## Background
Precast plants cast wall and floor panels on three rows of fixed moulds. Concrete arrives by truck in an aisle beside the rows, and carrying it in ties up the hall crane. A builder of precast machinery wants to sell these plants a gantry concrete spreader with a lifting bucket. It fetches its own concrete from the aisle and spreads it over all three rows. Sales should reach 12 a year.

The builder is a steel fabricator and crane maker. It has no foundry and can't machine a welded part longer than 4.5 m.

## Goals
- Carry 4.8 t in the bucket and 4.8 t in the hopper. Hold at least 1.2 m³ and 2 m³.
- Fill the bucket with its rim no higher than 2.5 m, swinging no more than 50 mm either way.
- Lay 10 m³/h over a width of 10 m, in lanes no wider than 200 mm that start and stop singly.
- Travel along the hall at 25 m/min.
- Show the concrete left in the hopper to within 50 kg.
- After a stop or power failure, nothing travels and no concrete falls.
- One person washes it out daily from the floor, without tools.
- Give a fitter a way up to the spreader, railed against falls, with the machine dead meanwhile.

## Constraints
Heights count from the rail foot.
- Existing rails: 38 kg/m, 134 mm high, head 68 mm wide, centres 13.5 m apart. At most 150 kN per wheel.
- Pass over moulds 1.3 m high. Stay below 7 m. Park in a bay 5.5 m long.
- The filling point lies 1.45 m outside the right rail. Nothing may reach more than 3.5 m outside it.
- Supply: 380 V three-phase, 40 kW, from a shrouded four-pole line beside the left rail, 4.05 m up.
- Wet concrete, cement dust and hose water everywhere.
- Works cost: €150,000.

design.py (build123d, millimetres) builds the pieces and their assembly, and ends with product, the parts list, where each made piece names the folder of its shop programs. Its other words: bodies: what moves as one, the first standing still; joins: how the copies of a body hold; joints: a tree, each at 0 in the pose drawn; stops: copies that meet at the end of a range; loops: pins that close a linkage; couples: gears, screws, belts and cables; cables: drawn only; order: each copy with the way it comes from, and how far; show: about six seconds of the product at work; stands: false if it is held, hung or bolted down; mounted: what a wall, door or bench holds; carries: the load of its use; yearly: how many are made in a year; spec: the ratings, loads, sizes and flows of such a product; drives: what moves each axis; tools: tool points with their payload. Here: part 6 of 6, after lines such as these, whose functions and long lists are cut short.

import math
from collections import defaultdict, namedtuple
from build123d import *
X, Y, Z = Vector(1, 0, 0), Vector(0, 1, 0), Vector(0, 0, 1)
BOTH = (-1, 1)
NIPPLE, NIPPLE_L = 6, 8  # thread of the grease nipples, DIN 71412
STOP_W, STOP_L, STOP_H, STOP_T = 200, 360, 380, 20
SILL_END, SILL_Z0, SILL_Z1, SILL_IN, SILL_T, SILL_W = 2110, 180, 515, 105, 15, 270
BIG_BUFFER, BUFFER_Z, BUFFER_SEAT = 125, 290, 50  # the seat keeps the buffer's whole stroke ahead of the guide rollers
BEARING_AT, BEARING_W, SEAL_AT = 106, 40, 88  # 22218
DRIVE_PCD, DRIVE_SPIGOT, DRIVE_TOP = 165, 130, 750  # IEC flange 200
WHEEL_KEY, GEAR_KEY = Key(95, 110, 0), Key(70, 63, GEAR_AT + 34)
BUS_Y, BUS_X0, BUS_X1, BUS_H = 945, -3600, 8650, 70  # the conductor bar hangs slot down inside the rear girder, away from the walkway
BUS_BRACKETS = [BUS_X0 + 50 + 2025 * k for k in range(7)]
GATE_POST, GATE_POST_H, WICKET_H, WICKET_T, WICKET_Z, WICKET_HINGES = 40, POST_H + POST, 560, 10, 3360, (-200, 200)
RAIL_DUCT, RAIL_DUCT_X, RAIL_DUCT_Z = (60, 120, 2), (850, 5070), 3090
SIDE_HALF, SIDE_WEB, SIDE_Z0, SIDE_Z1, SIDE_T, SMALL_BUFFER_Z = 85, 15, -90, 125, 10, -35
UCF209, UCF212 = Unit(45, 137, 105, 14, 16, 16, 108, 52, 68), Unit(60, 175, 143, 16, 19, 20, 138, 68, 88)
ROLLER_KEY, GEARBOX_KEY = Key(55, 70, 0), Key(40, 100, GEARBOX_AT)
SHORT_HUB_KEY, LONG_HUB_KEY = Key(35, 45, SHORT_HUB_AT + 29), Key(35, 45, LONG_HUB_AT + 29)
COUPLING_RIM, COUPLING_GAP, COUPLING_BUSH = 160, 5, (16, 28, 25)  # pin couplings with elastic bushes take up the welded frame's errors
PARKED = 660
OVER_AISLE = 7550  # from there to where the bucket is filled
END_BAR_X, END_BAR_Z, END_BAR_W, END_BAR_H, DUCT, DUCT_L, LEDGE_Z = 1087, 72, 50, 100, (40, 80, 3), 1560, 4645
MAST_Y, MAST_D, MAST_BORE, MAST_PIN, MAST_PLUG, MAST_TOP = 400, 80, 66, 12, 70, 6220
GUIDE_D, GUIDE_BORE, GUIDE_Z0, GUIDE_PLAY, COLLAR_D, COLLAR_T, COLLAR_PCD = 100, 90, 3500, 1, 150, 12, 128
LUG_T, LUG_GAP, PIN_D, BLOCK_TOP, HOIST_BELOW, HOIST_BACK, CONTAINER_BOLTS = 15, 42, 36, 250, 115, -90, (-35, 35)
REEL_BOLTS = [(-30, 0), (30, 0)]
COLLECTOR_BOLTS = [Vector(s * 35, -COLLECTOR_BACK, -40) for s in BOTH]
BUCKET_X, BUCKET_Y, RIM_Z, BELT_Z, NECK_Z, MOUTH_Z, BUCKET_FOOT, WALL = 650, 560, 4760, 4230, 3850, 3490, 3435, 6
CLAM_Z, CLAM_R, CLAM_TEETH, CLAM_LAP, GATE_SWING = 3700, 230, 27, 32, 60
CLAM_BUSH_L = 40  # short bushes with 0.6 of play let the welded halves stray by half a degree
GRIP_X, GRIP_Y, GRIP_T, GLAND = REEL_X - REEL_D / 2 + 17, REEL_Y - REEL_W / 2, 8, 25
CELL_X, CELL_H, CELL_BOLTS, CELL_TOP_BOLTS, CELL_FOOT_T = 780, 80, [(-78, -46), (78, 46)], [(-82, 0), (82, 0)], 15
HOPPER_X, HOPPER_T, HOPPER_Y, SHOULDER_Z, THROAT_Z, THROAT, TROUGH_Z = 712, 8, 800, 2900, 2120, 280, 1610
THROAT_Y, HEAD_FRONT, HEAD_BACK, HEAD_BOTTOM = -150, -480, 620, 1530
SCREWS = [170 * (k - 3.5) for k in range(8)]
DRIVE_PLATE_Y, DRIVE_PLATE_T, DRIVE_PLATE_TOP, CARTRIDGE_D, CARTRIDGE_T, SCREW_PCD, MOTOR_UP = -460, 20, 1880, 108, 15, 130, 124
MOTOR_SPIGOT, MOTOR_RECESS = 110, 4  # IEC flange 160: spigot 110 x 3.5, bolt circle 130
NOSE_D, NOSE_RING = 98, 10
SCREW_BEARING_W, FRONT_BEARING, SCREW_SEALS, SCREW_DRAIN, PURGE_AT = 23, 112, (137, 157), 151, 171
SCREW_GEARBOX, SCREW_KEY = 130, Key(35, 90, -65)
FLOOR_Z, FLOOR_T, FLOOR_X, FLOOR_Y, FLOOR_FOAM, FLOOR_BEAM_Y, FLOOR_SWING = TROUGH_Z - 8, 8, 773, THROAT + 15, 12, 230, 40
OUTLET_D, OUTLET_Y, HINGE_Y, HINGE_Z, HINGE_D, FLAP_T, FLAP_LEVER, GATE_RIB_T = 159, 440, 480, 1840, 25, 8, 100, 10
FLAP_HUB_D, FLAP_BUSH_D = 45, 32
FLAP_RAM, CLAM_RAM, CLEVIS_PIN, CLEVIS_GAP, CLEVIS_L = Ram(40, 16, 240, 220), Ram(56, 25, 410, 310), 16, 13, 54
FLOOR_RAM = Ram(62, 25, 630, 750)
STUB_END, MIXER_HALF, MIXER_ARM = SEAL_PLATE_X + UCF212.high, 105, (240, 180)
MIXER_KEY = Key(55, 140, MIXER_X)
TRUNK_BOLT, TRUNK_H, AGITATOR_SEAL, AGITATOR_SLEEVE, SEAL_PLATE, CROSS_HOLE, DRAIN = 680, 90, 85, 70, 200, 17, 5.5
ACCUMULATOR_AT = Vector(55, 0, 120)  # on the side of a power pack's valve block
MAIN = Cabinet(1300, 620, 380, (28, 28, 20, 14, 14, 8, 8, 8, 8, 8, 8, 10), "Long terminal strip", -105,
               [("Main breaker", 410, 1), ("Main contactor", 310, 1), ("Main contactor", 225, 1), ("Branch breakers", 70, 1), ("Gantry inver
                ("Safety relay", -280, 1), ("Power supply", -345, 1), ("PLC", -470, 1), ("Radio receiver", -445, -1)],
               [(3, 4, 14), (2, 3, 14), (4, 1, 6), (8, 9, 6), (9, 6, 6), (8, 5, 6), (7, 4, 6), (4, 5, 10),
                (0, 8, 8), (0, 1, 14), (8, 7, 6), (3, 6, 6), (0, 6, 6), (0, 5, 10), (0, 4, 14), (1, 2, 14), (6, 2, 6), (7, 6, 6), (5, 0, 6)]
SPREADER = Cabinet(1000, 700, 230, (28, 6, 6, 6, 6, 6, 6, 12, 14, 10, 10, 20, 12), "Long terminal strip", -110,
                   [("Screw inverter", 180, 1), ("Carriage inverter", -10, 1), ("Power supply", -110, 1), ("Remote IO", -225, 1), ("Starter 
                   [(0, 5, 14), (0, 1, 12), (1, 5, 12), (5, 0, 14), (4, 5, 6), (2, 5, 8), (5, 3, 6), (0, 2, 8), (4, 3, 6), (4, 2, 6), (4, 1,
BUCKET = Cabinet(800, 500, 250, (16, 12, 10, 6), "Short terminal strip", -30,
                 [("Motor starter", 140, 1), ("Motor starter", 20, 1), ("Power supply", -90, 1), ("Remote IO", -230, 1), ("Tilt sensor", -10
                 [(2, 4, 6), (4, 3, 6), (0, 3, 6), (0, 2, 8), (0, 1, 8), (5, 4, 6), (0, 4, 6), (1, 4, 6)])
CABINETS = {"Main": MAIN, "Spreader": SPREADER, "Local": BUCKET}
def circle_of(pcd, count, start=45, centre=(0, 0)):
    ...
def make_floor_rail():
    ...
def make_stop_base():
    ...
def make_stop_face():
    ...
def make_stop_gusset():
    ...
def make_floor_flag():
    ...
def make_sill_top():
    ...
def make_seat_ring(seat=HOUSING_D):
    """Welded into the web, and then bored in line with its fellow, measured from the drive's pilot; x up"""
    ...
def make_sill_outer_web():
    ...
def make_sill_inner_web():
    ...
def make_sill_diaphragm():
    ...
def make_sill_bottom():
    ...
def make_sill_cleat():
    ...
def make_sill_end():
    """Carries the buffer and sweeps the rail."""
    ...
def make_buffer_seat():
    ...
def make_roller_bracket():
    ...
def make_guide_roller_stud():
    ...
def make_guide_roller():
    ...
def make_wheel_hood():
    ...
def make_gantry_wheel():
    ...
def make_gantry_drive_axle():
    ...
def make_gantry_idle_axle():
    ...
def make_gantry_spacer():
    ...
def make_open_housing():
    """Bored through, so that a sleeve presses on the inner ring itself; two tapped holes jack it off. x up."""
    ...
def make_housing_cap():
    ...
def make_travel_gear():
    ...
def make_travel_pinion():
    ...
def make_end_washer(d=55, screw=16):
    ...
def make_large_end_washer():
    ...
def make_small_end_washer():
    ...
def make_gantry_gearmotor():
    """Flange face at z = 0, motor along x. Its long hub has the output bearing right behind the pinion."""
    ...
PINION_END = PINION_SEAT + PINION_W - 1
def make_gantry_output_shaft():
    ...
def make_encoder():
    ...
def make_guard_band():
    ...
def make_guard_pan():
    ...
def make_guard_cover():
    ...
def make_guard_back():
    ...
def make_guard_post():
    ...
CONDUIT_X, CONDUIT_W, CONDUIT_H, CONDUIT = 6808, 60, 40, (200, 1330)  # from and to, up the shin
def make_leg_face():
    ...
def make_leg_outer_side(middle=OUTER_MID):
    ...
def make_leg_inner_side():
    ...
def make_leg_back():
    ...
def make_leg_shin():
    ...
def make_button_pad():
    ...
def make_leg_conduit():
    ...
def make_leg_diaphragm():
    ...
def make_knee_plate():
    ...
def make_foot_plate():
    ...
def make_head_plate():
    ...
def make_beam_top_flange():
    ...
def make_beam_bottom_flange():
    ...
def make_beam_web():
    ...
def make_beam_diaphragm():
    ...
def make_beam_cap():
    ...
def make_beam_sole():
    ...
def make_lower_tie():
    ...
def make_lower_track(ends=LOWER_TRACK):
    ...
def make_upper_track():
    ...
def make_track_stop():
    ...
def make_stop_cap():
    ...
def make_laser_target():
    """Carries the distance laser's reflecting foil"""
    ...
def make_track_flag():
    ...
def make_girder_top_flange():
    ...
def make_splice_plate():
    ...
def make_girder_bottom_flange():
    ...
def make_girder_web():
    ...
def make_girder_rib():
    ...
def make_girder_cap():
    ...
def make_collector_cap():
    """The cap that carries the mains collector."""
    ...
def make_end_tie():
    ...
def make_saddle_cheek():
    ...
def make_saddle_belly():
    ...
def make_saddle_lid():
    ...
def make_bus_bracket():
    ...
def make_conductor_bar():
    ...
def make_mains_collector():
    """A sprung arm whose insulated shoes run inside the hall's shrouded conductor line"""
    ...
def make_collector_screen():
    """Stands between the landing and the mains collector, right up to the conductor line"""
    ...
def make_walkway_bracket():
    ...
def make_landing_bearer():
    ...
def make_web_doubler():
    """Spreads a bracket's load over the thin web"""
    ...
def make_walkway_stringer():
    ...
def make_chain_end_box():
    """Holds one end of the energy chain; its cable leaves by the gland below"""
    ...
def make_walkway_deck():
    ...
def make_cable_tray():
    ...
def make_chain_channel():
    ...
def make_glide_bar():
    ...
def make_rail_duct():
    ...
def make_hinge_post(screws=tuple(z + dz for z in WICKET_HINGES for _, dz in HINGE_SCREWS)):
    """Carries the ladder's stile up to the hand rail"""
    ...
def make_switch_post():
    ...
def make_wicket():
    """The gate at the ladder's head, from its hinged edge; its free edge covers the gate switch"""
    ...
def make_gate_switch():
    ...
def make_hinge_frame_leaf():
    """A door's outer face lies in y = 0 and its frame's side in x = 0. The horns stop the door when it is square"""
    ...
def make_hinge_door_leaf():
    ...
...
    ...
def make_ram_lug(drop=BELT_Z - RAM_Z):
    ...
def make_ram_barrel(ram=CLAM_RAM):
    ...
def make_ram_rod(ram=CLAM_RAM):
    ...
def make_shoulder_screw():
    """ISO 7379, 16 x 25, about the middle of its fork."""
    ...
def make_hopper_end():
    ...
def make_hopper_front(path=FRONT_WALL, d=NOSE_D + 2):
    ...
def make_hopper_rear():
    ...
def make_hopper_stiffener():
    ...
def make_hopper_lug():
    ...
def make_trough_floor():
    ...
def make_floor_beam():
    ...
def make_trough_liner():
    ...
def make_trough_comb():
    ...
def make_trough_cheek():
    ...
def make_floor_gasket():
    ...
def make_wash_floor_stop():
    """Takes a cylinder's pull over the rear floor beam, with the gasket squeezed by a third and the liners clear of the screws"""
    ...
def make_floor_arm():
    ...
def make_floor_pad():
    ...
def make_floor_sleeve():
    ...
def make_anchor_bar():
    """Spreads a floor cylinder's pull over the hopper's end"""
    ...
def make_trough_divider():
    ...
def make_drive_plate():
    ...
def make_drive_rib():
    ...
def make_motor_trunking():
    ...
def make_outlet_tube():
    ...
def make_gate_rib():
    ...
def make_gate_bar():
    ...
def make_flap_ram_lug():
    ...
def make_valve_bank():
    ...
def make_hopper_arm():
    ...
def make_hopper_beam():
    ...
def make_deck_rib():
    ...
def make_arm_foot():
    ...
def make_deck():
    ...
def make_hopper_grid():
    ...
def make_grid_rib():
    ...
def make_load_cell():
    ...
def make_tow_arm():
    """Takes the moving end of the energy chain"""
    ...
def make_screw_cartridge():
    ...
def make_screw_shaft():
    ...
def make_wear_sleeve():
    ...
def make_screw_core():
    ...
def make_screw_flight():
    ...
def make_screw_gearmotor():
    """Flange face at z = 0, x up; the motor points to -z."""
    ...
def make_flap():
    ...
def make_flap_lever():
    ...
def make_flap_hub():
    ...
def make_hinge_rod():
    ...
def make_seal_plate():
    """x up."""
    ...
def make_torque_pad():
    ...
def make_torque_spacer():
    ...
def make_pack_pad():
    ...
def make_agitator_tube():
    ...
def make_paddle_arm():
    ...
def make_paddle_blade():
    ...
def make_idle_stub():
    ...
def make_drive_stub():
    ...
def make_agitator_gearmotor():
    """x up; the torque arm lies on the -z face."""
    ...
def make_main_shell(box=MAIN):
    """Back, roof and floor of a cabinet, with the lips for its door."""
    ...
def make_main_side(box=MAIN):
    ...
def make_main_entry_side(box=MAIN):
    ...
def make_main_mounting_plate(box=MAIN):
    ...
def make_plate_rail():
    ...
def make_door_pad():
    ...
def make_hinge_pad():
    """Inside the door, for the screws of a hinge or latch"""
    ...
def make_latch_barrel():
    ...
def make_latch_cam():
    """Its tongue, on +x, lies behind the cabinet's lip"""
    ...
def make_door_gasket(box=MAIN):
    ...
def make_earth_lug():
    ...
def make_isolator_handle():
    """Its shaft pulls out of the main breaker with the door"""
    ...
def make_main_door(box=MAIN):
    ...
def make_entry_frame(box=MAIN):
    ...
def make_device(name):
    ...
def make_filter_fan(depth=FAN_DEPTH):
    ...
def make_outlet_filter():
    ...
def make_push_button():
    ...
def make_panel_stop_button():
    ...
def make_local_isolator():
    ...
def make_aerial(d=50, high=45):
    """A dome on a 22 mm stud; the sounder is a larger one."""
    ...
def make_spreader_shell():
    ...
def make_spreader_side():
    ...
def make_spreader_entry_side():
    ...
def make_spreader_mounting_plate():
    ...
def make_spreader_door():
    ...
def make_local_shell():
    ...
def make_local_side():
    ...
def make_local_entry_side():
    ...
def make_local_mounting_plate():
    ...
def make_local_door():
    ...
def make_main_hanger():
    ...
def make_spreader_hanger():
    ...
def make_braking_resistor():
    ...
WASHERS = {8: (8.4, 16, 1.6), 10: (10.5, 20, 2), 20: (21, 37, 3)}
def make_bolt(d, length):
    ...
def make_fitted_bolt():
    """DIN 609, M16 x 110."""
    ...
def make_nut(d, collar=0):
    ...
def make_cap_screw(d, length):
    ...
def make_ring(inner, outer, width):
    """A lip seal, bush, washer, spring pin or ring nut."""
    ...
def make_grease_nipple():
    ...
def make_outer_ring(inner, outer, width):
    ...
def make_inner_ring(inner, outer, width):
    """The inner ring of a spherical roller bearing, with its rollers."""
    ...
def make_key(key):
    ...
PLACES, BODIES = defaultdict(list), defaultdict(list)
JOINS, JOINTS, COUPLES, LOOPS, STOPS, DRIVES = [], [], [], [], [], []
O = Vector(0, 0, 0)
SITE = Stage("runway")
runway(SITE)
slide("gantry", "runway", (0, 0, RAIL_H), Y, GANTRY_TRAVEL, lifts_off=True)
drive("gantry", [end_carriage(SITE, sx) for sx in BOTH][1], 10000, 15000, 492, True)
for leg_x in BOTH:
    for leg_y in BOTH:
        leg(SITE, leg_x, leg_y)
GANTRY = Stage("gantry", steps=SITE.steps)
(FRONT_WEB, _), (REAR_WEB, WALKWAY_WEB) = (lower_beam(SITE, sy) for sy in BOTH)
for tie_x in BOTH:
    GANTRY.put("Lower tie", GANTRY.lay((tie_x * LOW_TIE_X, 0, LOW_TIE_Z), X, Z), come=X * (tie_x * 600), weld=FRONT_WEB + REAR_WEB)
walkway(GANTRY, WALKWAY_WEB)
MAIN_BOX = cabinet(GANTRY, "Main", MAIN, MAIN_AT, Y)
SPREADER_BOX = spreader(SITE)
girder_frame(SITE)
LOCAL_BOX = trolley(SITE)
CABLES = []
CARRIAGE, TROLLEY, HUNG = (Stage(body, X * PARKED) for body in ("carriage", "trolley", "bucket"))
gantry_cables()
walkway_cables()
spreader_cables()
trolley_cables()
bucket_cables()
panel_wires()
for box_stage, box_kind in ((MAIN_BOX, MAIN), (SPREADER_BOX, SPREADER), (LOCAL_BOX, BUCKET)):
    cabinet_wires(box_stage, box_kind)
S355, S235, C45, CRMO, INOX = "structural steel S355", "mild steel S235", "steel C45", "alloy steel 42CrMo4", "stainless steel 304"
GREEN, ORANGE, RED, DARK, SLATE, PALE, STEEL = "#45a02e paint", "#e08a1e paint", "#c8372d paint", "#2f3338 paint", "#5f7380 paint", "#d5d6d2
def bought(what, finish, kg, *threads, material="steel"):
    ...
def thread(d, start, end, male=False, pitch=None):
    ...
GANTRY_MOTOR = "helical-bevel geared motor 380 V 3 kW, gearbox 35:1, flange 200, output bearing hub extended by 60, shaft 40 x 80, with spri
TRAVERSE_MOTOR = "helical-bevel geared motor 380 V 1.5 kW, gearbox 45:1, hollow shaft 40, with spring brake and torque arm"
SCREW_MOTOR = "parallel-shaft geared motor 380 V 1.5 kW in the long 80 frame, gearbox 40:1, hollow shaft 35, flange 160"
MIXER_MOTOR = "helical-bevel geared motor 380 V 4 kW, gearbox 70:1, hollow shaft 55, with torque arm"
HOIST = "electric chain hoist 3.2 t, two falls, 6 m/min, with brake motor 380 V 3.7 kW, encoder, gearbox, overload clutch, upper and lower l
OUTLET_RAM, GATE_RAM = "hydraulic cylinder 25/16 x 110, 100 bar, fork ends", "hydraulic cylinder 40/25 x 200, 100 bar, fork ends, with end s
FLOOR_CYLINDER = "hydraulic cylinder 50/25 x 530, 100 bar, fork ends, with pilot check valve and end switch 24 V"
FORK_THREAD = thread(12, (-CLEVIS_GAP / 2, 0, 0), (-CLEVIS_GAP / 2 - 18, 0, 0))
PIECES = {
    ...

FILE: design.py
    "Screw bearing inner ring": bought("spherical roller bearing 22208", STEEL, 0.31),
    "Nose bearing outer ring": bought("spherical roller bearing 22210", STEEL, 0.25),
    "Nose bearing inner ring": bought("spherical roller bearing 22210", STEEL, 0.35),
    "Agitator sleeve": bought("hardened and ground sleeve IR 60 x 70 x 35", STEEL, 0.28),
    "Fitted bolt": bought("fitted bolt M16 x 110, shank 17, DIN 609", "zinc steel", 0.22, thread(16, (0, 0, -83), (0, 0, -110), True)),
    "Guide roller stud": bought("stud track roller KR62, 62 x 29, stud M24 x 1.5", STEEL, 0.35, thread(24, (0, 0, 24.4), (0, 0, 49.4), True, 1.5)),
    "Guide roller": bought("stud track roller KR62, 62 x 29, stud M24 x 1.5", STEEL, 0.5),
    "Flange unit": bought("flange bearing unit UCF209", DARK, 1.5),
    "Flange insert": bought("flange bearing unit UCF209", STEEL, 0.7),
    "Agitator flange unit": bought("flange bearing unit UCF212", DARK, 2.7),
    "Agitator flange insert": bought("flange bearing unit UCF212", STEEL, 1.5),
    "Wheel seal": bought("lip seal 130 x 160 x 12", "black rubber", 0.12, material="rubber NBR"),
    "Axle seal": bought("lip seal 85 x 110 x 12", "black rubber", 0.07, material="rubber NBR"),
    "Housing cap": bought("end cap seal 110 x 12", "black rubber", 0.1, material="rubber NBR"),
    "Mast wiper": bought("rod wiper seal 80 x 90 x 7", "black rubber", 0.02, material="rubber NBR"),
    "Coupling bush": bought("elastic bush for pin couplings 16 x 28 x 25", "black rubber", 0.015, material="rubber NBR"),
    "Grease nipple": bought("grease nipple M6, DIN 71412 A", "zinc steel", 0.004, thread(NIPPLE, O, (0, 0, -5.5), True)),
    "Screw seal": bought("lip seal 60 x 90 x 8", "black rubber", 0.05, material="rubber NBR"),
    "Agitator seal": bought("lip seal 70 x 85 x 8", "black rubber", 0.03, material="rubber NBR"),
    "Nose ring": bought("rubber sealing ring 98 x 108 x 10, EPDM", "black rubber", 0.02, material="rubber EPDM"),
    "Flap bush": bought("graphite bronze bush 25 x 32 x 30", "bronze", 0.08, material="bronze"),
    "Gate bush": bought("graphite bronze bush 60 x 70 x 40", "bronze", 0.33, material="bronze"),
    "Gantry gearmotor": bought(GANTRY_MOTOR, SLATE, 66, *[thread(10, (x, y, 0), (x, y, -18)) for x, y in circle_of(DRIVE_PCD, 4)],
                               *[thread(5, (DRIVE_TOP, s * 42, -SILL_IN), (DRIVE_TOP - 10, s * 42, -SILL_IN)) for s in BOTH]),
    "Gantry output shaft": bought(GANTRY_MOTOR, STEEL, 6, thread(16, (0, 0, PINION_END), (0, 0, PINION_END - 36))),
    "Traverse gearmotor": bought(TRAVERSE_MOTOR, SLATE, 41),
    "Traverse hollow shaft": bought(TRAVERSE_MOTOR, STEEL, 4),
    "Screw gearmotor": bought(SCREW_MOTOR, DARK, 33),
    "Screw hollow shaft": bought(SCREW_MOTOR, STEEL, 3),
    "Agitator gearmotor": bought(MIXER_MOTOR, DARK, 88),
    "Agitator hollow shaft": bought(MIXER_MOTOR, STEEL, 7),
    "Chain hoist": bought(HOIST, "#d9622b paint", 135, *[thread(8, (HOIST_BACK, 0, z), (HOIST_BACK + 14, 0, z)) for z in CONTAINER_BOLTS]),
    "Chain container": bought("chain container for 6 m of 11 mm chain", "#e8873a paint", 8),
    "Hook block": bought(HOIST, ORANGE, 12),
    "Spring pin": bought("spring pin 12 x 75, ISO 8752", "blackened steel", 0.04),
    "Outlet cylinder barrel": bought(OUTLET_RAM, DARK, 1.6, FORK_THREAD),
    "Outlet cylinder rod": bought(OUTLET_RAM, "chrome", 0.6, FORK_THREAD),
    "Gate cylinder barrel": bought(GATE_RAM, DARK, 4.5, FORK_THREAD),
    "Gate cylinder rod": bought(GATE_RAM, "chrome", 1.5, FORK_THREAD),
    "Floor cylinder barrel": bought(FLOOR_CYLINDER, DARK, 7, FORK_THREAD),
    "Floor cylinder rod": bought(FLOOR_CYLINDER, "chrome", 3.3, FORK_THREAD),
    "Shoulder screw": bought("shoulder screw 16 x 25, ISO 7379", "blackened steel", 0.09, thread(12, (0, 0, -CLEVIS_GAP / 2), (0, 0, -CLEVIS_GAP / 2 - 18), True)),
    "Power pack": bought("hydraulic pump unit 100 bar, with motor 380 V 1.1 kW, tank, spring-return solenoid valve, check valves and hand pump", DARK, 28,
                         thread(20, ACCUMULATOR_AT, ACCUMULATOR_AT - X * 16, pitch=1.5)),
    "Accumulator": bought("diaphragm accumulator 2 l, 100 bar, charged to 55 bar, stud M20 x 1.5", DARK, 4, thread(20, O, (0, 0, -14), True, 1.5)),
    "Valve bank": bought("manifold with solenoid valves 24 V: eight spring-return 4/2, and one spring-centred 4/3 (P shut, A and B to tank) with throttles", DARK, 26),
    "Vibrator": bought("vibrator motor 380 V 0.25 kW", "#9aa3a8 paint", 14),
    "Screw flight": bought("helicoid flighting 140 x 50, pitch 110, cut to 660", STEEL, 4.3, material=S355),
    "Gantry buffer": bought("polyurethane buffer 125 x 125, stud M16", "#d8452f plastic", 1.3, thread(16, O, (0, 0, -STOP_T), True), material="TPU"),
    "Buffer": bought("polyurethane buffer 80 x 80, stud M10", "#d8452f plastic", 0.35, thread(10, O, (0, 0, -SIDE_T), True), material="TPU"),
    "Encoder": bought("incremental encoder 24 V, 1024 lines", "#3f9c8c paint", 0.5, material="aluminium"),
    "Distance laser": bought("laser distance sensor 24 V, 30 m", PALE, 0.5, material="aluminium"),
    "Limit switch": bought("fail-safe inductive sensor 24 V, two channels, range 20 mm, 40 x 40 x 118, on its foot", PALE, 0.3, material="PBT-GF30"),
    "Stop button": bought("emergency stop station 24 V, two channels", RED, 0.3, material="PC"),
    "Load cell": bought("weigh module with load cell 3 t, 10 V, with stays", PALE, 7, *[thread(10, (x, y, CELL_H), (x, y, CELL_H - 15)) for x, y in CELL_TOP_BOLTS]),
    "Cable reel": bought("enclosed spring cable reel with four slip rings 380 V 16 A and six for bus and stop circuit, 4 m", "#d04a4a paint", 18, *[thread(10, (x, y, 0), (x, y, 16)) for x, y in REEL_BOLTS]),
    "Conductor bar": bought("enclosed conductor bar IP23, 11 poles, 380 V 40 A", "#3c8a3a plastic", 30, *[thread(10, (x, 0, BUS_H), (x, 0, BUS_H - 16)) for x in BUS_BRACKETS]),
    "Trolley collector": bought("current collector, 11 poles, 380 V 40 A", DARK, 1, *[thread(10, spot, spot + Y * 16) for spot in COLLECTOR_BOLTS]),
    "Mains collector": bought("current collector IP23 for a shrouded line, 4 poles, 380 V 100 A", DARK, 6),
    "Hoist control box": bought("hoist control box 380 V 32 A with breakers, 24 V supply, remote I/O, two 4 kW hoist inverters and a 1.5 kW inverter, with braking resistors", PALE, 22),
    "Motor trunking": bought("terminal trunking 380 V for eight motors", PALE, 4, material="aluminium"),
    "Braking resistor": bought("braking resistor 75 ohm 800 W, caged", DARK, 4),
    "Filter fan": bought("filter fan 24 V 6 W, 105 m3/h, cut-out 177", "grey plastic", 0.9, material="ABS V0"),
    "Outlet filter": bought("outlet filter, cut-out 177", "grey plastic", 0.4, material="ABS V0"),
    "Push button": bought("push button 22 mm, 24 V, lit", "#2e7d5b plastic", 0.05, thread(22, O, (0, 0, -45), True, 1), material="PA6"),
    "Panel stop button": bought("emergency stop button 22 mm, 24 V, two channels", "#c8372d plastic", 0.08, thread(22, O, (0, 0, -45), True, 1), material="PA6"),
    "Local isolator": bought("rotary isolating switch 380 V 16 A, 22 mm hole", "black plastic", 0.12, thread(22, O, (0, 0, -45), True, 1), material="PA6"),
    "Aerial": bought("dome aerial 433 MHz with its lead, 22 mm stud", "black plastic", 0.08, thread(22, O, (0, 0, -15), True, 1), material="PC"),
    "Sounder": bought("sounder with flashing beacon 24 V, 22 mm stud", DARK, 0.2, thread(22, O, (0, 0, -15), True, 1), material="PC"),
    "Gate switch": bought("inductive safety switch 24 V, two channels, on its foot", DARK, 0.15, material="PBT-GF30"),
    "Latch barrel": bought("quarter-turn latch with wing knob and spring detent, on its sealed plate", "black plastic", 0.08, material="zinc"),
    "Latch cam": bought("quarter-turn latch with wing knob and spring detent, on its sealed plate", "black plastic", 0.05),
    **{f"{kind} {leaf} leaf": bought(what, "zinc steel", 0.08) for leaf in ("frame", "door")
       for kind, what in (("Hinge", "corner hinge 60 mm with 90 degree stop"), ("Spring hinge", "self-closing corner hinge 60 mm with 90 degree stop"))},
    "Button nut": bought("ring nut for 22 mm buttons", "black plastic", 0.005, thread(22, O, (0, 0, 6), pitch=1), material="PA6"),
    "Isolator handle": bought("padlockable door handle with extension shaft, 22 mm hole", "#c8372d plastic", 0.25, thread(22, O, (0, 0, -20), True, 1), material="PA6"),
    "Earth lug": bought("ring cable lug M6, for the earth wire", "tin", 0.005, material="copper"),
    "Chain end box": bought("energy chain end bracket with terminal box 380 V 63 A and gland", DARK, 1.5),
    "Cable gland": bought("strain relief cable gland M25 x 1.5, long thread", "nickel", 0.06, thread(GLAND, O, (0, 0, -15), True, 1.5), material="brass"),
    "Gland nut": bought("gland lock nut M25 x 1.5", "nickel", 0.015, thread(GLAND, O, (0, 0, 6), pitch=1.5), material="brass"),
    **{name: bought(what, "black plastic", 0.015, material="HDPE") for name, what in (
        ("Tube plug", "ribbed plug for tube 30 x 30"), ("Conduit bush", "ribbed cable grommet for tube 60 x 40"),
        ("Post plug", "ribbed plug for tube 40 x 40"), ("Rail duct bush", "ribbed cable grommet for tube 120 x 60"),
        ("Duct bush", "ribbed cable grommet for tube 80 x 40"), ("Cable bush", "ribbed cable grommet for a 50 mm hole"))},
    **{f"{name} cable entry": bought(f"cable gland plate with strain relief, {len(box.entries)} grommets", "black plastic", 0.2, material="PA6") for name, box in CABINETS.items()},
    **{f"{name} door gasket": bought("self-adhesive EPDM foam gasket 8 mm, cut to size", "black rubber", 0.06, material="foam") for name in CABINETS},
    "Floor gasket": bought("self-adhesive closed-cell EPDM foam gasket 12 mm, cut to size", "black rubber", 0.25, material="foam"),
    **{name: bought(what, "grey plastic", kg, material="PC V0") for name, what, kg in (
        ("Main breaker", "isolating circuit breaker 380 V 100 A", 2), ("Main contactor", "contactor 380 V 95 A, coil 24 V", 1.6),
        ("Branch breakers", "row of four circuit breakers 380 V, 63, 32, 25 and 6 A", 1.5),
        ("Power supply", "power supply 380 V to 24 V 20 A", 1.4), ("PLC", "PLC 24 V with two encoder inputs", 0.6),
        ("Safety relay", "safety relay 24 V, two channels", 0.3), ("Radio receiver", "crane radio receiver 24 V with two safety stop contacts", 0.6),
        ("Gantry inverter", "inverter 380 V 7.5 kW with brake output", 5), ("Carriage inverter", "inverter 380 V 1.5 kW with brake output", 1.6),
        ("Screw inverter", "inverter 380 V 15 kW", 7), ("Starter bank", "busbar system with eleven 45 mm motor starters and three circuit breakers 380 V", 9),
        ("Weighing transmitter", "weighing transmitter 24 V for four load cells, excitation 10 V", 0.3), ("Tilt sensor", "tilt sensor 24 V", 0.2),
        ("Remote IO", "remote I/O station 24 V", 0.5), ("Motor starter", "motor starter 380 V 4 A, coil 24 V", 0.7),
        ("Long terminal strip", "terminal strip 380 V 100 A with earth terminals", 1.5), ("Short terminal strip", "terminal strip 380 V 16 A with earth terminals", 0.4))},
    **{name: {"bought": f"{standard} {name.split()[-1]}"} for kind, standard in (("Bolt ", "ISO4017"), ("Cap screw ", "ISO4762"), ("Nut ", "ISO4032"), ("Lock nut ", "ISO7040"), ("Washer ", "ISO7089"))
       for name in PLACES if name.startswith(kind)},
    **{name: {"bought": f"parallel key {name.split()[-1]}, DIN 6885 A", "finish": STEEL, "material": C45} for name in PLACES if name.startswith("Key ")},
}


def copies(name, piece):
    return [place * piece for place in PLACES[name]]


if __name__ == "__main__":
    assembly = Compound(children=[
        *copies("Floor rail", make_floor_rail()),  # Floor rail
        *copies("Floor flag", make_floor_flag()),  # Floor flag
        *copies("Stop base", make_stop_base()),  # Stop base
        *copies("Stop face", make_stop_face()),  # Stop face
        *copies("Stop gusset", make_stop_gusset()),  # Stop gusset
        *copies("Sill top", make_sill_top()),  # Sill top
        *copies("Sill inner web", make_sill_inner_web()),  # Sill inner web
        *copies("Sill diaphragm", make_sill_diaphragm()),  # Sill diaphragm
        *copies("Sill outer web", make_sill_outer_web()),  # Sill outer web
        *copies("Seat ring", make_seat_ring()),  # Seat ring
        *copies("Sill bottom", make_sill_bottom()),  # Sill bottom
        *copies("Sill cleat", make_sill_cleat()),  # Sill cleat
        *copies("Guard post", make_guard_post()),  # Guard post
        *copies("Guard back", make_guard_back()),  # Guard back
        *copies("Gantry wheel", make_gantry_wheel()),  # Gantry wheel
        *copies("Gantry drive axle", make_gantry_drive_axle()),  # Gantry drive axle
        *copies("Key 25x110", make_key(WHEEL_KEY)),  # Key 25x110
        *copies("Gantry spacer", make_gantry_spacer()),  # Gantry spacer
        *copies("Wheel bearing outer ring", make_outer_ring(90, 160, BEARING_W)),  # Wheel bearing outer ring
        *copies("Wheel bearing inner ring", make_inner_ring(90, 160, BEARING_W)),  # Wheel bearing inner ring
        *copies("Wheel seal", make_ring(130, 160, 12)),  # Wheel seal
        *copies("Bolt M12x30", make_bolt(12, 30)),  # Bolt M12x30
        *copies("Open housing", make_open_housing()),  # Open housing
        *copies("Grease nipple", make_grease_nipple()),  # Grease nipple
        *copies("Housing cap", make_housing_cap()),  # Housing cap
        *copies("Axle seal", make_ring(85, 110, 12)),  # Axle seal
        *copies("Gantry idle axle", make_gantry_idle_axle()),  # Gantry idle axle
        *copies("Sill end", make_sill_end()),  # Sill end
        *copies("Buffer seat", make_buffer_seat()),  # Buffer seat
        *copies("Roller bracket", make_roller_bracket()),  # Roller bracket
        *copies("Guide roller stud", make_guide_roller_stud()),  # Guide roller stud
        *copies("Guide roller", make_guide_roller()),  # Guide roller
        *copies("Nut M24x1.5", make_nut(24)),  # Nut M24x1.5
        *copies("Gantry buffer", make_buffer(BIG_BUFFER, 16, STOP_T)),  # Gantry buffer
        *copies("Bolt M14x40", make_bolt(14, 40)),  # Bolt M14x40
        *copies("Wheel hood", make_wheel_hood()),  # Wheel hood
        *copies("Key 20x63", make_key(GEAR_KEY)),  # Key 20x63
        *copies("Travel gear", make_travel_gear()),  # Travel gear
        *copies("Large end washer", make_large_end_washer()),  # Large end washer
        *copies("Bolt M16x30", make_bolt(16, 30)),  # Bolt M16x30
        *copies("Gantry gearmotor", make_gantry_gearmotor()),  # Gantry gearmotor
        *copies("Gantry output shaft", make_gantry_output_shaft()),  # Gantry output shaft
        *copies("Bolt M10x30", make_bolt(10, 30)),  # Bolt M10x30
        *copies("Travel pinion", make_travel_pinion()),  # Travel pinion
        *copies("End washer", make_end_washer()),  # End washer
        *copies("Encoder", make_encoder()),  # Encoder
        *copies("Cap screw M5x10", make_cap_screw(5, 10)),  # Cap screw M5x10
        *copies("Guard cover", make_guard_cover()),  # Guard cover
        *copies("Guard band", make_guard_band()),  # Guard band
        *copies("Guard pan", make_guard_pan()),  # Guard pan
        *copies("Bolt M10x20", make_bolt(10, 20)),  # Bolt M10x20
        *copies("Limit switch", make_limit_switch()),  # Limit switch
        *copies("Cap screw M6x12", make_cap_screw(6, 12)),  # Cap screw M6x12
        *copies("Leg face", make_leg_face()),  # Leg face
        *copies("Leg outer side", make_leg_outer_side()),  # Leg outer side
        *copies("Leg inner side", make_leg_inner_side()),  # Leg inner side
        *copies("Leg diaphragm", make_leg_diaphragm()),  # Leg diaphragm
        *copies("Leg back", make_leg_back()),  # Leg back
        *copies("Leg shin", make_leg_shin()),  # Leg shin
        *copies("Knee plate", make_knee_plate()),  # Knee plate
        *copies("Foot plate", make_foot_plate()),  # Foot plate
        *copies("Head plate", make_head_plate()),  # Head plate
        *copies("Button pad", make_button_pad()),  # Button pad
        *copies("Stop button", make_stop_button()),  # Stop button
        *copies("Bolt M24x65", make_bolt(24, 65)),  # Bolt M24x65
        *copies("Nut M24", make_nut(24)),  # Nut M24
        *copies("Leg conduit", make_leg_conduit()),  # Leg conduit
        *copies("Conduit bush", make_tube_plug(CONDUIT_W, CONDUIT_H, 2, True)),  # Conduit bush
        *copies("Beam top flange", make_beam_top_flange()),  # Beam top flange
        *copies("Beam web", make_beam_web()),  # Beam web
        *copies("Beam diaphragm", make_beam_diaphragm()),  # Beam diaphragm
        *copies("Beam bottom flange", make_beam_bottom_flange()),  # Beam bottom flange
        *copies("Beam cap", make_beam_cap()),  # Beam cap
        *copies("Beam sole", make_beam_sole()),  # Beam sole
        *copies("Lower track", make_lower_track()),  # Lower track
        *copies("Track stop", make_track_stop()),  # Track stop
        *copies("Stop cap", make_stop_cap()),  # Stop cap
        *copies("Laser target", make_laser_target()),  # Laser target
        *copies("Bolt M24x50", make_bolt(24, 50)),  # Bolt M24x50
        *copies("Track flag", make_track_flag()),  # Track flag
        *copies("Lower tie", make_lower_tie()),  # Lower tie
        *copies("Cable tray", make_cable_tray()),  # Cable tray
        *copies("Web doubler", make_web_doubler()),  # Web doubler
        *copies("Walkway bracket", make_walkway_bracket()),  # Walkway bracket
        *copies("Walkway stringer", make_walkway_stringer()),  # Walkway stringer
        *copies("Landing bearer", make_landing_bearer()),  # Landing bearer
        *copies("Walkway deck", make_walkway_deck()),  # Walkway deck
        *copies("Glide bar", make_glide_bar()),  # Glide bar
        *copies("Chain channel", make_chain_channel()),  # Chain channel
        *copies("Chain end box", make_chain_end_box()),  # Chain end box
        *copies("Railing post", make_railing_post()),  # Railing post
        *copies("Short toe board", make_short_toe_board()),  # Short toe board
        *copies("Tube plug", make_tube_plug()),  # Tube plug
        *copies("Hand rail", make_hand_rail()),  # Hand rail
        *copies("Knee rail", make_knee_rail()),  # Knee rail
        *copies("Toe board", make_toe_board()),  # Toe board
        *copies("Long hand rail", make_long_hand_rail()),  # Long hand rail
        *copies("Long knee rail", make_long_knee_rail()),  # Long knee rail
        *copies("Long toe board", make_long_toe_board()),  # Long toe board
        *copies("Landing guard", make_landing_guard()),  # Landing guard
        *copies("Ladder stile", make_ladder_stile()),  # Ladder stile
        *copies("Ladder rung", make_ladder_rung()),  # Ladder rung
        *copies("Rail duct", make_rail_duct()),  # Rail duct
        *copies("Rail duct bush", make_tube_plug(*RAIL_DUCT, True)),  # Rail duct bush
        *copies("Hinge post", make_hinge_post()),  # Hinge post
        *copies("Switch post", make_switch_post()),  # Switch post
        *copies("Post plug", make_tube_plug(GATE_POST, GATE_POST, 5)),  # Post plug
        *copies("Wicket", make_wicket()),  # Wicket
        *copies("Spring hinge frame leaf", make_hinge_frame_leaf()),  # Spring hinge frame leaf
        *copies("Spring hinge door leaf", make_hinge_door_leaf()),  # Spring hinge door leaf
        *copies("Gate switch", make_gate_switch()),  # Gate switch
        *copies("Main hanger", make_main_hanger()),  # Main hanger
        *copies("Main shell", make_main_shell()),  # Main shell
        *copies("Plate rail", make_plate_rail()),  # Plate rail
        *copies("Main mounting plate", make_main_mounting_plate()),  # Main mounting plate
        *copies("Main side", make_main_side()),  # Main side
        *copies("Main entry side", make_main_entry_side()),  # Main entry side
        *copies("Door pad", make_door_pad()),  # Door pad
        *copies("Main cable entry", make_entry_frame(MAIN)),  # Main cable entry
        *copies("Earth lug", make_earth_lug()),  # Earth lug
        *copies("Nut M6", make_nut(6)),  # Nut M6
        *copies("Long terminal strip", make_device("Long terminal strip")),  # Long terminal strip
        *copies("Main breaker", make_device("Main breaker")),  # Main breaker
        *copies("Main contactor", make_device("Main contactor")),  # Main contactor
        *copies("Branch breakers", make_device("Branch breakers")),  # Branch breakers
        *copies("Gantry inverter", make_device("Gantry inverter")),  # Gantry inverter
        *copies("Safety relay", make_device("Safety relay")),  # Safety relay
        *copies("Power supply", make_device("Power supply")),  # Power supply
        *copies("PLC", make_device("PLC")),  # PLC
        *copies("Radio receiver", make_device("Radio receiver")),  # Radio receiver
        *copies("Filter fan", make_filter_fan()),  # Filter fan
        *copies("Outlet filter", make_outlet_filter()),  # Outlet filter
        *copies("Washer M10", make_ring(*WASHERS[10])),  # Washer M10
        *copies("Bolt M10x16", make_bolt(10, 16)),  # Bolt M10x16
        *copies("Main door", make_main_door()),  # Main door
        *copies("Main door gasket", make_door_gasket(MAIN)),  # Main door gasket
        *copies("Isolator handle", make_isolator_handle()),  # Isolator handle
        *copies("Button nut", make_ring(22, 30, 6)),  # Button nut
        *copies("Aerial", make_aerial()),  # Aerial
        *copies("Sounder", make_aerial(70, 80)),  # Sounder
        *copies("Hinge pad", make_hinge_pad()),  # Hinge pad
        *copies("Latch barrel", make_latch_barrel()),  # Latch barrel
        *copies("Latch cam", make_latch_cam()),  # Latch cam
        *copies("Hinge frame leaf", make_hinge_frame_leaf()),  # Hinge frame leaf
        *copies("Hinge door leaf", make_hinge_door_leaf()),  # Hinge door leaf
        *copies("Cap screw M5x16", make_cap_screw(5, 16)),  # Cap screw M5x16
        *copies("Nut M5", make_nut(5)),  # Nut M5
        *copies("Braking resistor", make_braking_resistor()),  # Braking resistor
        *copies("Carriage top", make_carriage_top()),  # Carriage top
        *copies("Carriage web", make_carriage_web()),  # Carriage web
        *copies("Side beam bottom", make_side_beam_bottom()),  # Side beam bottom
        *copies("Side beam end", make_side_beam_end()),  # Side beam end
        *copies("Carriage cross member", make_carriage_cross_member()),  # Carriage cross member
        *copies("Torque lug", make_torque_lug()),  # Torque lug
        *copies("Tow arm", make_tow_arm()),  # Tow arm
        *copies("Spreader hanger", make_spreader_hanger()),  # Spreader hanger
        *copies("Track wheel", make_track_wheel()),  # Track wheel
        *copies("Driven axle", make_driven_axle()),  # Driven axle
        *copies("Key 16x70", make_key(ROLLER_KEY)),  # Key 16x70
        *copies("Wheel spacer", make_wheel_spacer()),  # Wheel spacer
        *copies("Flange unit", make_flange_unit()),  # Flange unit
        *copies("Flange insert", make_flange_insert()),  # Flange insert
        *copies("Bolt M14x30", make_bolt(14, 30)),  # Bolt M14x30
        *copies("Key 10x45", make_key(SHORT_HUB_KEY)),  # Key 10x45
        *copies("Coupling hub", make_coupling_hub()),  # Coupling hub
        *copies("Idle axle", make_idle_axle()),  # Idle axle
        *copies("Buffer", make_buffer()),  # Buffer
        *copies("Distance laser", make_distance_laser()),  # Distance laser
        *copies("Floating wheel", make_floating_wheel()),  # Floating wheel
        *copies("Motor axle", make_motor_axle()),  # Motor axle
        *copies("Key 12x100", make_key(GEARBOX_KEY)),  # Key 12x100
        *copies("Traverse gearmotor", make_traverse_gearmotor()),  # Traverse gearmotor
        *copies("Traverse hollow shaft", make_hollow_shaft()),  # Traverse hollow shaft
        *copies("Bolt M16x40", make_bolt(16, 40)),  # Bolt M16x40
        *copies("Carriage cross shaft", make_carriage_cross_shaft()),  # Carriage cross shaft
        *copies("Coupling flange", make_coupling_flange()),  # Coupling flange
        *copies("Coupling bush", make_ring(*COUPLING_BUSH)),  # Coupling bush
        *copies("Web cover", make_web_cover()),  # Web cover
        *copies("Load cell", make_load_cell()),  # Load cell
        *copies("Bolt M10x25", make_bolt(10, 25)),  # Bolt M10x25
        *copies("Trough floor", make_trough_floor()),  # Trough floor
        *copies("Trough divider", make_trough_divider()),  # Trough divider
        *copies("Floor beam", make_floor_beam()),  # Floor beam
        *copies("Trough comb", make_trough_comb()),  # Trough comb
        *copies("Trough liner", make_trough_liner()),  # Trough liner
        *copies("Floor arm", make_floor_arm()),  # Floor arm
        *copies("Floor gasket", make_floor_gasket()),  # Floor gasket
        *copies("Floor sleeve", make_floor_sleeve()),  # Floor sleeve
        *copies("Bolt M20x45", make_bolt(20, 45)),  # Bolt M20x45
        *copies("Floor cylinder barrel", make_ram_barrel(FLOOR_RAM)),  # Floor cylinder barrel
        *copies("Floor cylinder rod", make_ram_rod(FLOOR_RAM)),  # Floor cylinder rod
        *copies("Hopper front", make_hopper_front()),  # Hopper front
        *copies("Hopper rear", make_hopper_rear()),  # Hopper rear
        *copies("Outlet tube", make_outlet_tube()),  # Outlet tube
        *copies("Gate rib", make_gate_rib()),  # Gate rib
        *copies("Hopper vibrator pad", make_vibrator_pad()),  # Hopper vibrator pad
        *copies("Hopper end", make_hopper_end()),  # Hopper end
        *copies("Drive plate", make_drive_plate()),  # Drive plate
        *copies("Drive rib", make_drive_rib()),  # Drive rib
        *copies("Hopper stiffener", make_hopper_stiffener()),  # Hopper stiffener
        *copies("Hopper lug", make_hopper_lug()),  # Hopper lug
        *copies("Trough cheek", make_trough_cheek()),  # Trough cheek
        *copies("Floor pad", make_floor_pad()),  # Floor pad
        *copies("Wash floor stop", make_wash_floor_stop()),  # Wash floor stop
        *copies("Anchor bar", make_anchor_bar()),  # Anchor bar
        *copies("Gate bar", make_gate_bar()),  # Gate bar
        *copies("Flap ram lug", make_flap_ram_lug()),  # Flap ram lug
        *copies("Seal plate", make_seal_plate()),  # Seal plate
        *copies("Hopper arm", make_hopper_arm()),  # Hopper arm
        *copies("Arm foot", make_arm_foot()),  # Arm foot
        *copies("Hopper beam", make_hopper_beam()),  # Hopper beam
        *copies("Deck rib", make_deck_rib()),  # Deck rib
        *copies("Deck", make_deck()),  # Deck
        *copies("Torque pad", make_torque_pad()),  # Torque pad
        *copies("Pack pad", make_pack_pad()),  # Pack pad
        *copies("Agitator tube", make_agitator_tube()),  # Agitator tube
        *copies("Paddle arm", make_paddle_arm()),  # Paddle arm
        *copies("Paddle blade", make_paddle_blade()),  # Paddle blade
        *copies("Agitator seal", make_ring(AGITATOR_SLEEVE, AGITATOR_SEAL, 8)),  # Agitator seal
        *copies("Drive stub", make_drive_stub()),  # Drive stub
        *copies("Agitator sleeve", make_ring(60, AGITATOR_SLEEVE, 35)),  # Agitator sleeve
        *copies("Fitted bolt", make_fitted_bolt()),  # Fitted bolt
        *copies("Lock nut M16", make_nut(16, 4.8)),  # Lock nut M16
        *copies("Agitator flange unit", make_flange_unit(UCF212)),  # Agitator flange unit
        *copies("Agitator flange insert", make_flange_insert(UCF212)),  # Agitator flange insert
        *copies("Idle stub", make_idle_stub()),  # Idle stub
        *copies("Key 16x140", make_key(MIXER_KEY)),  # Key 16x140
        *copies("Torque spacer", make_torque_spacer()),  # Torque spacer
        *copies("Agitator gearmotor", make_agitator_gearmotor()),  # Agitator gearmotor
        *copies("Agitator hollow shaft", make_hollow_shaft(MIXER_KEY.d, -MIXER_HALF, MIXER_HALF)),  # Agitator hollow shaft
        *copies("Washer M20", make_ring(*WASHERS[20])),  # Washer M20
        *copies("Bolt M20x130", make_bolt(20, 130)),  # Bolt M20x130
        *copies("Hopper grid", make_hopper_grid()),  # Hopper grid
        *copies("Grid rib", make_grid_rib()),  # Grid rib
        *copies("Washer M8", make_ring(*WASHERS[8])),  # Washer M8
        *copies("Bolt M8x20", make_bolt(8, 20)),  # Bolt M8x20
        *copies("Vibrator", make_vibrator()),  # Vibrator
        *copies("Power pack", make_power_pack()),  # Power pack
        *copies("Accumulator", make_accumulator()),  # Accumulator
        *copies("Valve bank", make_valve_bank()),  # Valve bank
        *copies("Bolt M8x16", make_bolt(8, 16)),  # Bolt M8x16
        *copies("Motor trunking", make_motor_trunking()),  # Motor trunking
        *copies("Spreader shell", make_spreader_shell()),  # Spreader shell
        *copies("Spreader mounting plate", make_spreader_mounting_plate()),  # Spreader mounting plate
        *copies("Spreader side", make_spreader_side()),  # Spreader side
        *copies("Spreader entry side", make_spreader_entry_side()),  # Spreader entry side
        *copies("Spreader cable entry", make_entry_frame(SPREADER)),  # Spreader cable entry
        *copies("Screw inverter", make_device("Screw inverter")),  # Screw inverter
        *copies("Carriage inverter", make_device("Carriage inverter")),  # Carriage inverter
        *copies("Remote IO", make_device("Remote IO")),  # Remote IO
        *copies("Starter bank", make_device("Starter bank")),  # Starter bank
        *copies("Weighing transmitter", make_device("Weighing transmitter")),  # Weighing transmitter
        *copies("Spreader door", make_spreader_door()),  # Spreader door
        *copies("Spreader door gasket", make_door_gasket(SPREADER)),  # Spreader door gasket
        *copies("Screw cartridge", make_screw_cartridge()),  # Screw cartridge
        *copies("Screw seal", make_ring(60, 90, 8)),  # Screw seal
        *copies("Screw bearing outer ring", make_outer_ring(40, 80, SCREW_BEARING_W)),  # Screw bearing outer ring
        *copies("Screw bearing inner ring", make_inner_ring(40, 80, SCREW_BEARING_W)),  # Screw bearing inner ring
        *copies("Nose bearing outer ring", make_outer_ring(50, 90, SCREW_BEARING_W)),  # Nose bearing outer ring
        *copies("Nose bearing inner ring", make_inner_ring(50, 90, SCREW_BEARING_W)),  # Nose bearing inner ring

        *copies("Nose ring", make_ring(NOSE_D, CARTRIDGE_D, NOSE_RING)),  # Nose ring
        *copies("Screw shaft", make_screw_shaft()),  # Screw shaft
        *copies("Screw core", make_screw_core()),  # Screw core
        *copies("Screw flight", make_screw_flight()),  # Screw flight
        *copies("Wear sleeve", make_wear_sleeve()),  # Wear sleeve
        *copies("Key 10x90", make_key(SCREW_KEY)),  # Key 10x90
        *copies("Screw gearmotor", make_screw_gearmotor()),  # Screw gearmotor
        *copies("Screw hollow shaft", make_hollow_shaft(SCREW_KEY.d, -SCREW_GEARBOX, MOTOR_RECESS)),  # Screw hollow shaft
        *copies("Bolt M10x45", make_bolt(10, 45)),  # Bolt M10x45
        *copies("Small end washer", make_small_end_washer()),  # Small end washer
        *copies("Flap hub", make_flap_hub()),  # Flap hub
        *copies("Flap lever", make_flap_lever()),  # Flap lever
        *copies("Flap", make_flap()),  # Flap
        *copies("Flap bush", make_ring(HINGE_D + 0.1, FLAP_BUSH_D + 0.05, 30)),  # Flap bush
        *copies("Hinge rod", make_hinge_rod()),  # Hinge rod
        *copies("Outlet cylinder barrel", make_ram_barrel(FLAP_RAM)),  # Outlet cylinder barrel
        *copies("Outlet cylinder rod", make_ram_rod(FLAP_RAM)),  # Outlet cylinder rod
        *copies("Shoulder screw", make_shoulder_screw()),  # Shoulder screw
        *copies("Girder web", make_girder_web()),  # Girder web
        *copies("Girder bottom flange", make_girder_bottom_flange()),  # Girder bottom flange
        *copies("Girder top flange", make_girder_top_flange()),  # Girder top flange
        *copies("Girder rib", make_girder_rib()),  # Girder rib
        *copies("Splice plate", make_splice_plate()),  # Splice plate
        *copies("Girder cap", make_girder_cap()),  # Girder cap
        *copies("Upper track", make_upper_track()),  # Upper track
        *copies("End tie", make_end_tie()),  # End tie
        *copies("Saddle belly", make_saddle_belly()),  # Saddle belly
        *copies("Saddle cheek", make_saddle_cheek()),  # Saddle cheek
        *copies("Saddle lid", make_saddle_lid()),  # Saddle lid
        *copies("Collector cap", make_collector_cap()),  # Collector cap
        *copies("Bus bracket", make_bus_bracket()),  # Bus bracket
        *copies("Collector screen", make_collector_screen()),  # Collector screen
        *copies("Conductor bar", make_conductor_bar()),  # Conductor bar
        *copies("Mains collector", make_mains_collector()),  # Mains collector
        *copies("Bolt M24x45", make_bolt(24, 45)),  # Bolt M24x45
        *copies("Trolley top", make_trolley_top()),  # Trolley top
        *copies("Trolley web", make_trolley_web()),  # Trolley web
        *copies("Trolley cross member", make_trolley_cross_member()),  # Trolley cross member
        *copies("End bar", make_end_bar()),  # End bar
        *copies("Collector arm", make_collector_arm()),  # Collector arm
        *copies("Bucket guide", make_bucket_guide()),  # Bucket guide
        *copies("Cable duct", make_cable_duct()),  # Cable duct
        *copies("Frame post", make_frame_post()),  # Frame post
        *copies("Top rail", make_top_rail()),  # Top rail
        *copies("Middle rail", make_middle_rail()),  # Middle rail
        *copies("Frame gusset", make_frame_gusset()),  # Frame gusset
        *copies("Post cap", make_post_cap()),  # Post cap
        *copies("Post ledge", make_post_ledge()),  # Post ledge
        *copies("Lifting eye", make_lifting_eye()),  # Lifting eye
        *copies("Left end rail", make_left_end_rail()),  # Left end rail
        *copies("Right end rail", make_right_end_rail()),  # Right end rail
        *copies("Guide bracket", make_guide_bracket()),  # Guide bracket
        *copies("Guide tube", make_guide_tube()),  # Guide tube
        *copies("Guide collar", make_guide_collar()),  # Guide collar
        *copies("Guide flange", make_guide_flange()),  # Guide flange
        *copies("Guide bush", make_guide_bush()),  # Guide bush
        *copies("Top bush", make_top_bush()),  # Top bush
        *copies("Bolt M8x30", make_bolt(8, 30)),  # Bolt M8x30
        *copies("Mast wiper", make_ring(MAST_D, GUIDE_BORE, 7)),  # Mast wiper
        *copies("Reel arm", make_reel_arm()),  # Reel arm
        *copies("Hoist beam", make_hoist_beam()),  # Hoist beam
        *copies("Hoist hanger", make_hoist_hanger()),  # Hoist hanger
        *copies("Duct bush", make_tube_plug(*DUCT, True)),  # Duct bush
        *copies("Cable bush", make_cable_bush()),  # Cable bush
        *copies("Trolley cross shaft", make_trolley_cross_shaft()),  # Trolley cross shaft
        *copies("Trolley collector", make_trolley_collector()),  # Trolley collector
        *copies("Cable reel", make_cable_reel()),  # Cable reel
        *copies("Hoist control box", make_hoist_control_box()),  # Hoist control box
        *copies("Bucket end", make_bucket_end()),  # Bucket end
        *copies("Bucket side", make_bucket_side()),  # Bucket side
        *copies("Bucket side slope", make_bucket_side_slope()),  # Bucket side slope
        *copies("Lip rib", make_lip_rib()),  # Lip rib
        *copies("Slope rib", make_slope_rib()),  # Slope rib
        *copies("Bucket end slope", make_bucket_end_slope()),  # Bucket end slope
        *copies("Bucket neck", make_bucket_neck()),  # Bucket neck
        *copies("Pivot pad", make_pivot_pad()),  # Pivot pad
        *copies("Gear hood", make_gear_hood()),  # Gear hood
        *copies("Gear shield", make_gear_shield()),  # Gear shield
        *copies("Gear pan", make_gear_pan()),  # Gear pan
        *copies("Bucket lug", make_bucket_lug()),  # Bucket lug
        *copies("End rim", make_end_rim()),  # End rim
        *copies("End belt", make_end_belt()),  # End belt
        *copies("Side rim", make_side_rim()),  # Side rim
        *copies("Bucket strut", make_bucket_strut()),  # Bucket strut
        *copies("Bucket stay", make_bucket_stay()),  # Bucket stay
        *copies("Short belt", make_short_belt()),  # Short belt
        *copies("Bucket rib", make_bucket_rib()),  # Bucket rib
        *copies("Ram lug", make_ram_lug()),  # Ram lug
        *copies("Vibrator pad", make_vibrator_pad()),  # Vibrator pad
        *copies("Hose hook", make_hose_hook()),  # Hose hook
        *copies("Cabinet plate", make_cabinet_plate()),  # Cabinet plate
        *copies("Cable grip arm", make_cable_grip_arm()),  # Cable grip arm
        *copies("Mast foot", make_mast_foot()),  # Mast foot
        *copies("Mast", make_mast()),  # Mast
        *copies("Cable gland", make_cable_gland()),  # Cable gland
        *copies("Gland nut", make_gland_nut()),  # Gland nut
        *copies("Gate shell", make_gate_shell()),  # Gate shell
        *copies("Shell rib", make_shell_rib()),  # Shell rib
        *copies("Gate cheek", make_gate_cheek()),  # Gate cheek
        *copies("Gate gear", make_gate_gear()),  # Gate gear
        *copies("Gate bush", make_ring(60, 70.09, CLAM_BUSH_L)),  # Gate bush
        *copies("Gate sleeve", make_gate_sleeve()),  # Gate sleeve
        *copies("Bolt M24x120", make_bolt(24, 120)),  # Bolt M24x120
        *copies("Gate cylinder barrel", make_ram_barrel()),  # Gate cylinder barrel
        *copies("Gate cylinder rod", make_ram_rod()),  # Gate cylinder rod
        *copies("Local shell", make_local_shell()),  # Local shell
        *copies("Local mounting plate", make_local_mounting_plate()),  # Local mounting plate
        *copies("Local side", make_local_side()),  # Local side
        *copies("Local entry side", make_local_entry_side()),  # Local entry side
        *copies("Local cable entry", make_entry_frame(BUCKET)),  # Local cable entry
        *copies("Short terminal strip", make_device("Short terminal strip")),  # Short terminal strip
        *copies("Motor starter", make_device("Motor starter")),  # Motor starter
        *copies("Local door", make_local_door()),  # Local door
        *copies("Local door gasket", make_door_gasket(BUCKET)),  # Local door gasket
        *copies("Push button", make_push_button()),  # Push button
        *copies("Panel stop button", make_panel_stop_button()),  # Panel stop button
        *copies("Local isolator", make_local_isolator()),  # Local isolator
        *copies("Tilt sensor", make_device("Tilt sensor")),  # Tilt sensor
        *copies("Chain hoist", make_chain_hoist()),  # Chain hoist
        *copies("Hook block", make_hook_block()),  # Hook block
        *copies("Load pin", make_load_pin()),  # Load pin
        *copies("Chain container", make_chain_container()),  # Chain container
        *copies("Mast head", make_mast_head()),  # Mast head
        *copies("Mast toe", make_mast_toe()),  # Mast toe
        *copies("Head bush", make_head_bush()),  # Head bush
        *copies("Spring pin", make_ring(7, MAST_PIN + 0.04, 75)),  # Spring pin
    ])

OUTLETS, SCREW_JOINTS = ([f"{kind} {k + 1}" for k in range(len(SCREWS))] for kind in ("outlet", "screw"))
product = {
    "name": "Gantry concrete spreader with lifting bucket",
    "yearly": 12,
    "pieces": PIECES,
    "bodies": dict(BODIES),
    # Welds are CO2 fillet welds, the long seams submerged arc. Bolts are grade 8.8 and preloaded; those in tapped holes are set with threadlocker.
    "joins": JOINS,
    # The bucket is lowered only over the aisle, and gantry and trolley travel only with it raised; "after" gives the first of these interlocks
    # The gantry's range is that of the rails drawn; in the hall it runs the length of the tables
    "joints": JOINTS,
    "stops": STOPS,
    "loops": LOOPS,
    "couples": COUPLES,
    # Gantry, lift and front gate each have two motors, hoists or cylinders; one is named, and the rating is that of both
    # The hoists' inverters keep them in step by their encoders and bring them in at a crawl; a trip of either, or the Tilt sensor, stops both.
    # The brake of a cylinder is its valve, which holds the oil
    # The wash floor's valve springs to its middle: the floor moves only while its button on the radio is held. Screws and agitator run only with its end switch made.
    "drives": DRIVES,
    # Supply rails
    #   380 V three-phase, 80 A: hall conductor line, Mains collector, 4 x 25 mm2 cable, Main breaker, two Main contactors in series.
    #   Branch breakers: 63 A spreader, 32 A trolley, 25 A Gantry inverter; 6 A Power supply, which is fed ahead of the contactors.
    #   380 V, 45 A to the spreader: 4 x 16 mm2 with bus pair, by both Chain end boxes and the energy chain, to the breakers of the Starter bank.
    #   380 V, 25 A to the trolley: 4 x 6 mm2 cable with bus pair and two stop pairs, Conductor bar, Trolley collector, Hoist control box.
    #   380 V, 4 A to the bucket, with bus pair and two stop pairs: Hoist control box, slip rings of the Cable reel, reel cable, Local isolator.
    #   24 V DC, 20 A: a Power supply in each cabinet; the Hoist control box has its own.
    #   10 V DC, 0.12 A: Weighing transmitter, to the four Load cells.
    #   Each power cable has an earth core, which ends on the earth terminals of its strip; from there each cabinet and its door have an earth wire to a stud.
    # Loads and inputs; brakes have their two cores in the motor cable
    #   Gantry motors, 6.6 A each, their brakes and the Braking resistor: Gantry inverter, by tray and leg conduits.
    #   Encoders: PLC, the same way. The two Limit switches of each travel axis share a lead, and go to its inverter's limit inputs, past the PLC.
    #   Stop circuit, all in series on both channels of the Safety relay, which drops both contactors; all brakes and gates then close:
    #     four Stop buttons on the legs, three on the walkway, its Gate switch, the bucket's Panel stop button,
    #     and the Radio receiver's stop contacts, which also open when the signal is lost. The Push button on the Main door resets it.
    #   Aerial: Radio receiver. Sounder: PLC, before and during each travel.
    #   Carriage motor, 3.5 A, and its brake: Carriage inverter, along the hopper's rear wall.
    #   Screw motors, 3.5 A each: Screw inverter, Starter bank, one multicore cable, Motor trunking, eight leads.
    #   Agitator motor, 8.5 A, hopper Power pack and Vibrator: Starter bank, a cable each.
    #   Valve bank and carriage Distance laser: the spreader's Remote IO, a cable each. Load cells: Weighing transmitter, a cable each.
    #   The left floor cylinder's end switch: a lead to the Valve bank, and on in its cable to the Remote IO.
    #   Hoists, 8 A each, trolley motor, 3.5 A, their brakes and encoders, Distance laser and Limit switches: Hoist control box, a cable each.
    #   Bucket Power pack with its valve, and Vibrator: two Motor starters, a cable each. Push buttons, Tilt sensor and the rear gate cylinder's end switch: the bucket's Remote IO.
    #   Filter fans: the Power supply of their cabinet, a lead each.
    "cables": CABLES,
    "order": SITE.steps,
    # Bucket and hopper are both rated for the hopper's 2 m3 of concrete; the bucket holds 1.4 m3, so its rating has room for what cakes on
    "tools": [{"on": "Bucket side slope-1", "at": [PARKED, 0, BELT_Z], "payload_kg": 4800},
              {"on": "Trough floor-1", "at": [PARKED, THROAT_Y, TROUGH_Z], "payload_kg": 4800}],
    "carries": [{"on": ["Bucket side slope-1", "Bucket side slope-2"], "newtons": 47000}, {"on": ["Hopper front-1", "Hopper rear-1"], "newtons": 47000}],
    "stands": False,
    "mounted": ["Floor rail-1", "Floor rail-2", "Floor flag-1", "Floor flag-2", *[f"Stop base-{k}" for k in range(1, 5)]],
    "spec": {"grams": 23_400_000, "volts": 380, "watts": 40000},  # an estimate: 22 t empty, and 1.4 t of rails
    "show": [{"move": {"trolley": OVER_AISLE}, "seconds": 1},
             {"move": {"lift": 2200}, "seconds": 0.7},
             {"move": {"lift": 0}, "seconds": 0.7},
             {"move": {"trolley": 0}, "seconds": 1},
             {"move": {"front gate": GATE_SWING, "agitator": -180}, "seconds": 0.5},
             {"move": {"front gate": 0, "carriage": 2900, "gantry": -2100}, "seconds": 0.8},
             {"move": dict.fromkeys(OUTLETS, GATE_SWING), "seconds": 0.3},
             {"move": {"gantry": 2100, "agitator": -720, **dict.fromkeys(SCREW_JOINTS, -1080)}, "seconds": 1.2},
             {"move": {"carriage": 4250}, "seconds": 0.4},
             {"move": {"gantry": 0, "agitator": -1080, **dict.fromkeys(SCREW_JOINTS, -1800)}, "seconds": 0.7},
             {"move": {"carriage": 0, **dict.fromkeys(OUTLETS, 0)}, "seconds": 0.7},
             {"move": {"wash floor": FLOOR_SWING}, "seconds": 0.4},
             {"move": {"wash floor": 0}, "seconds": 0.4}],
}
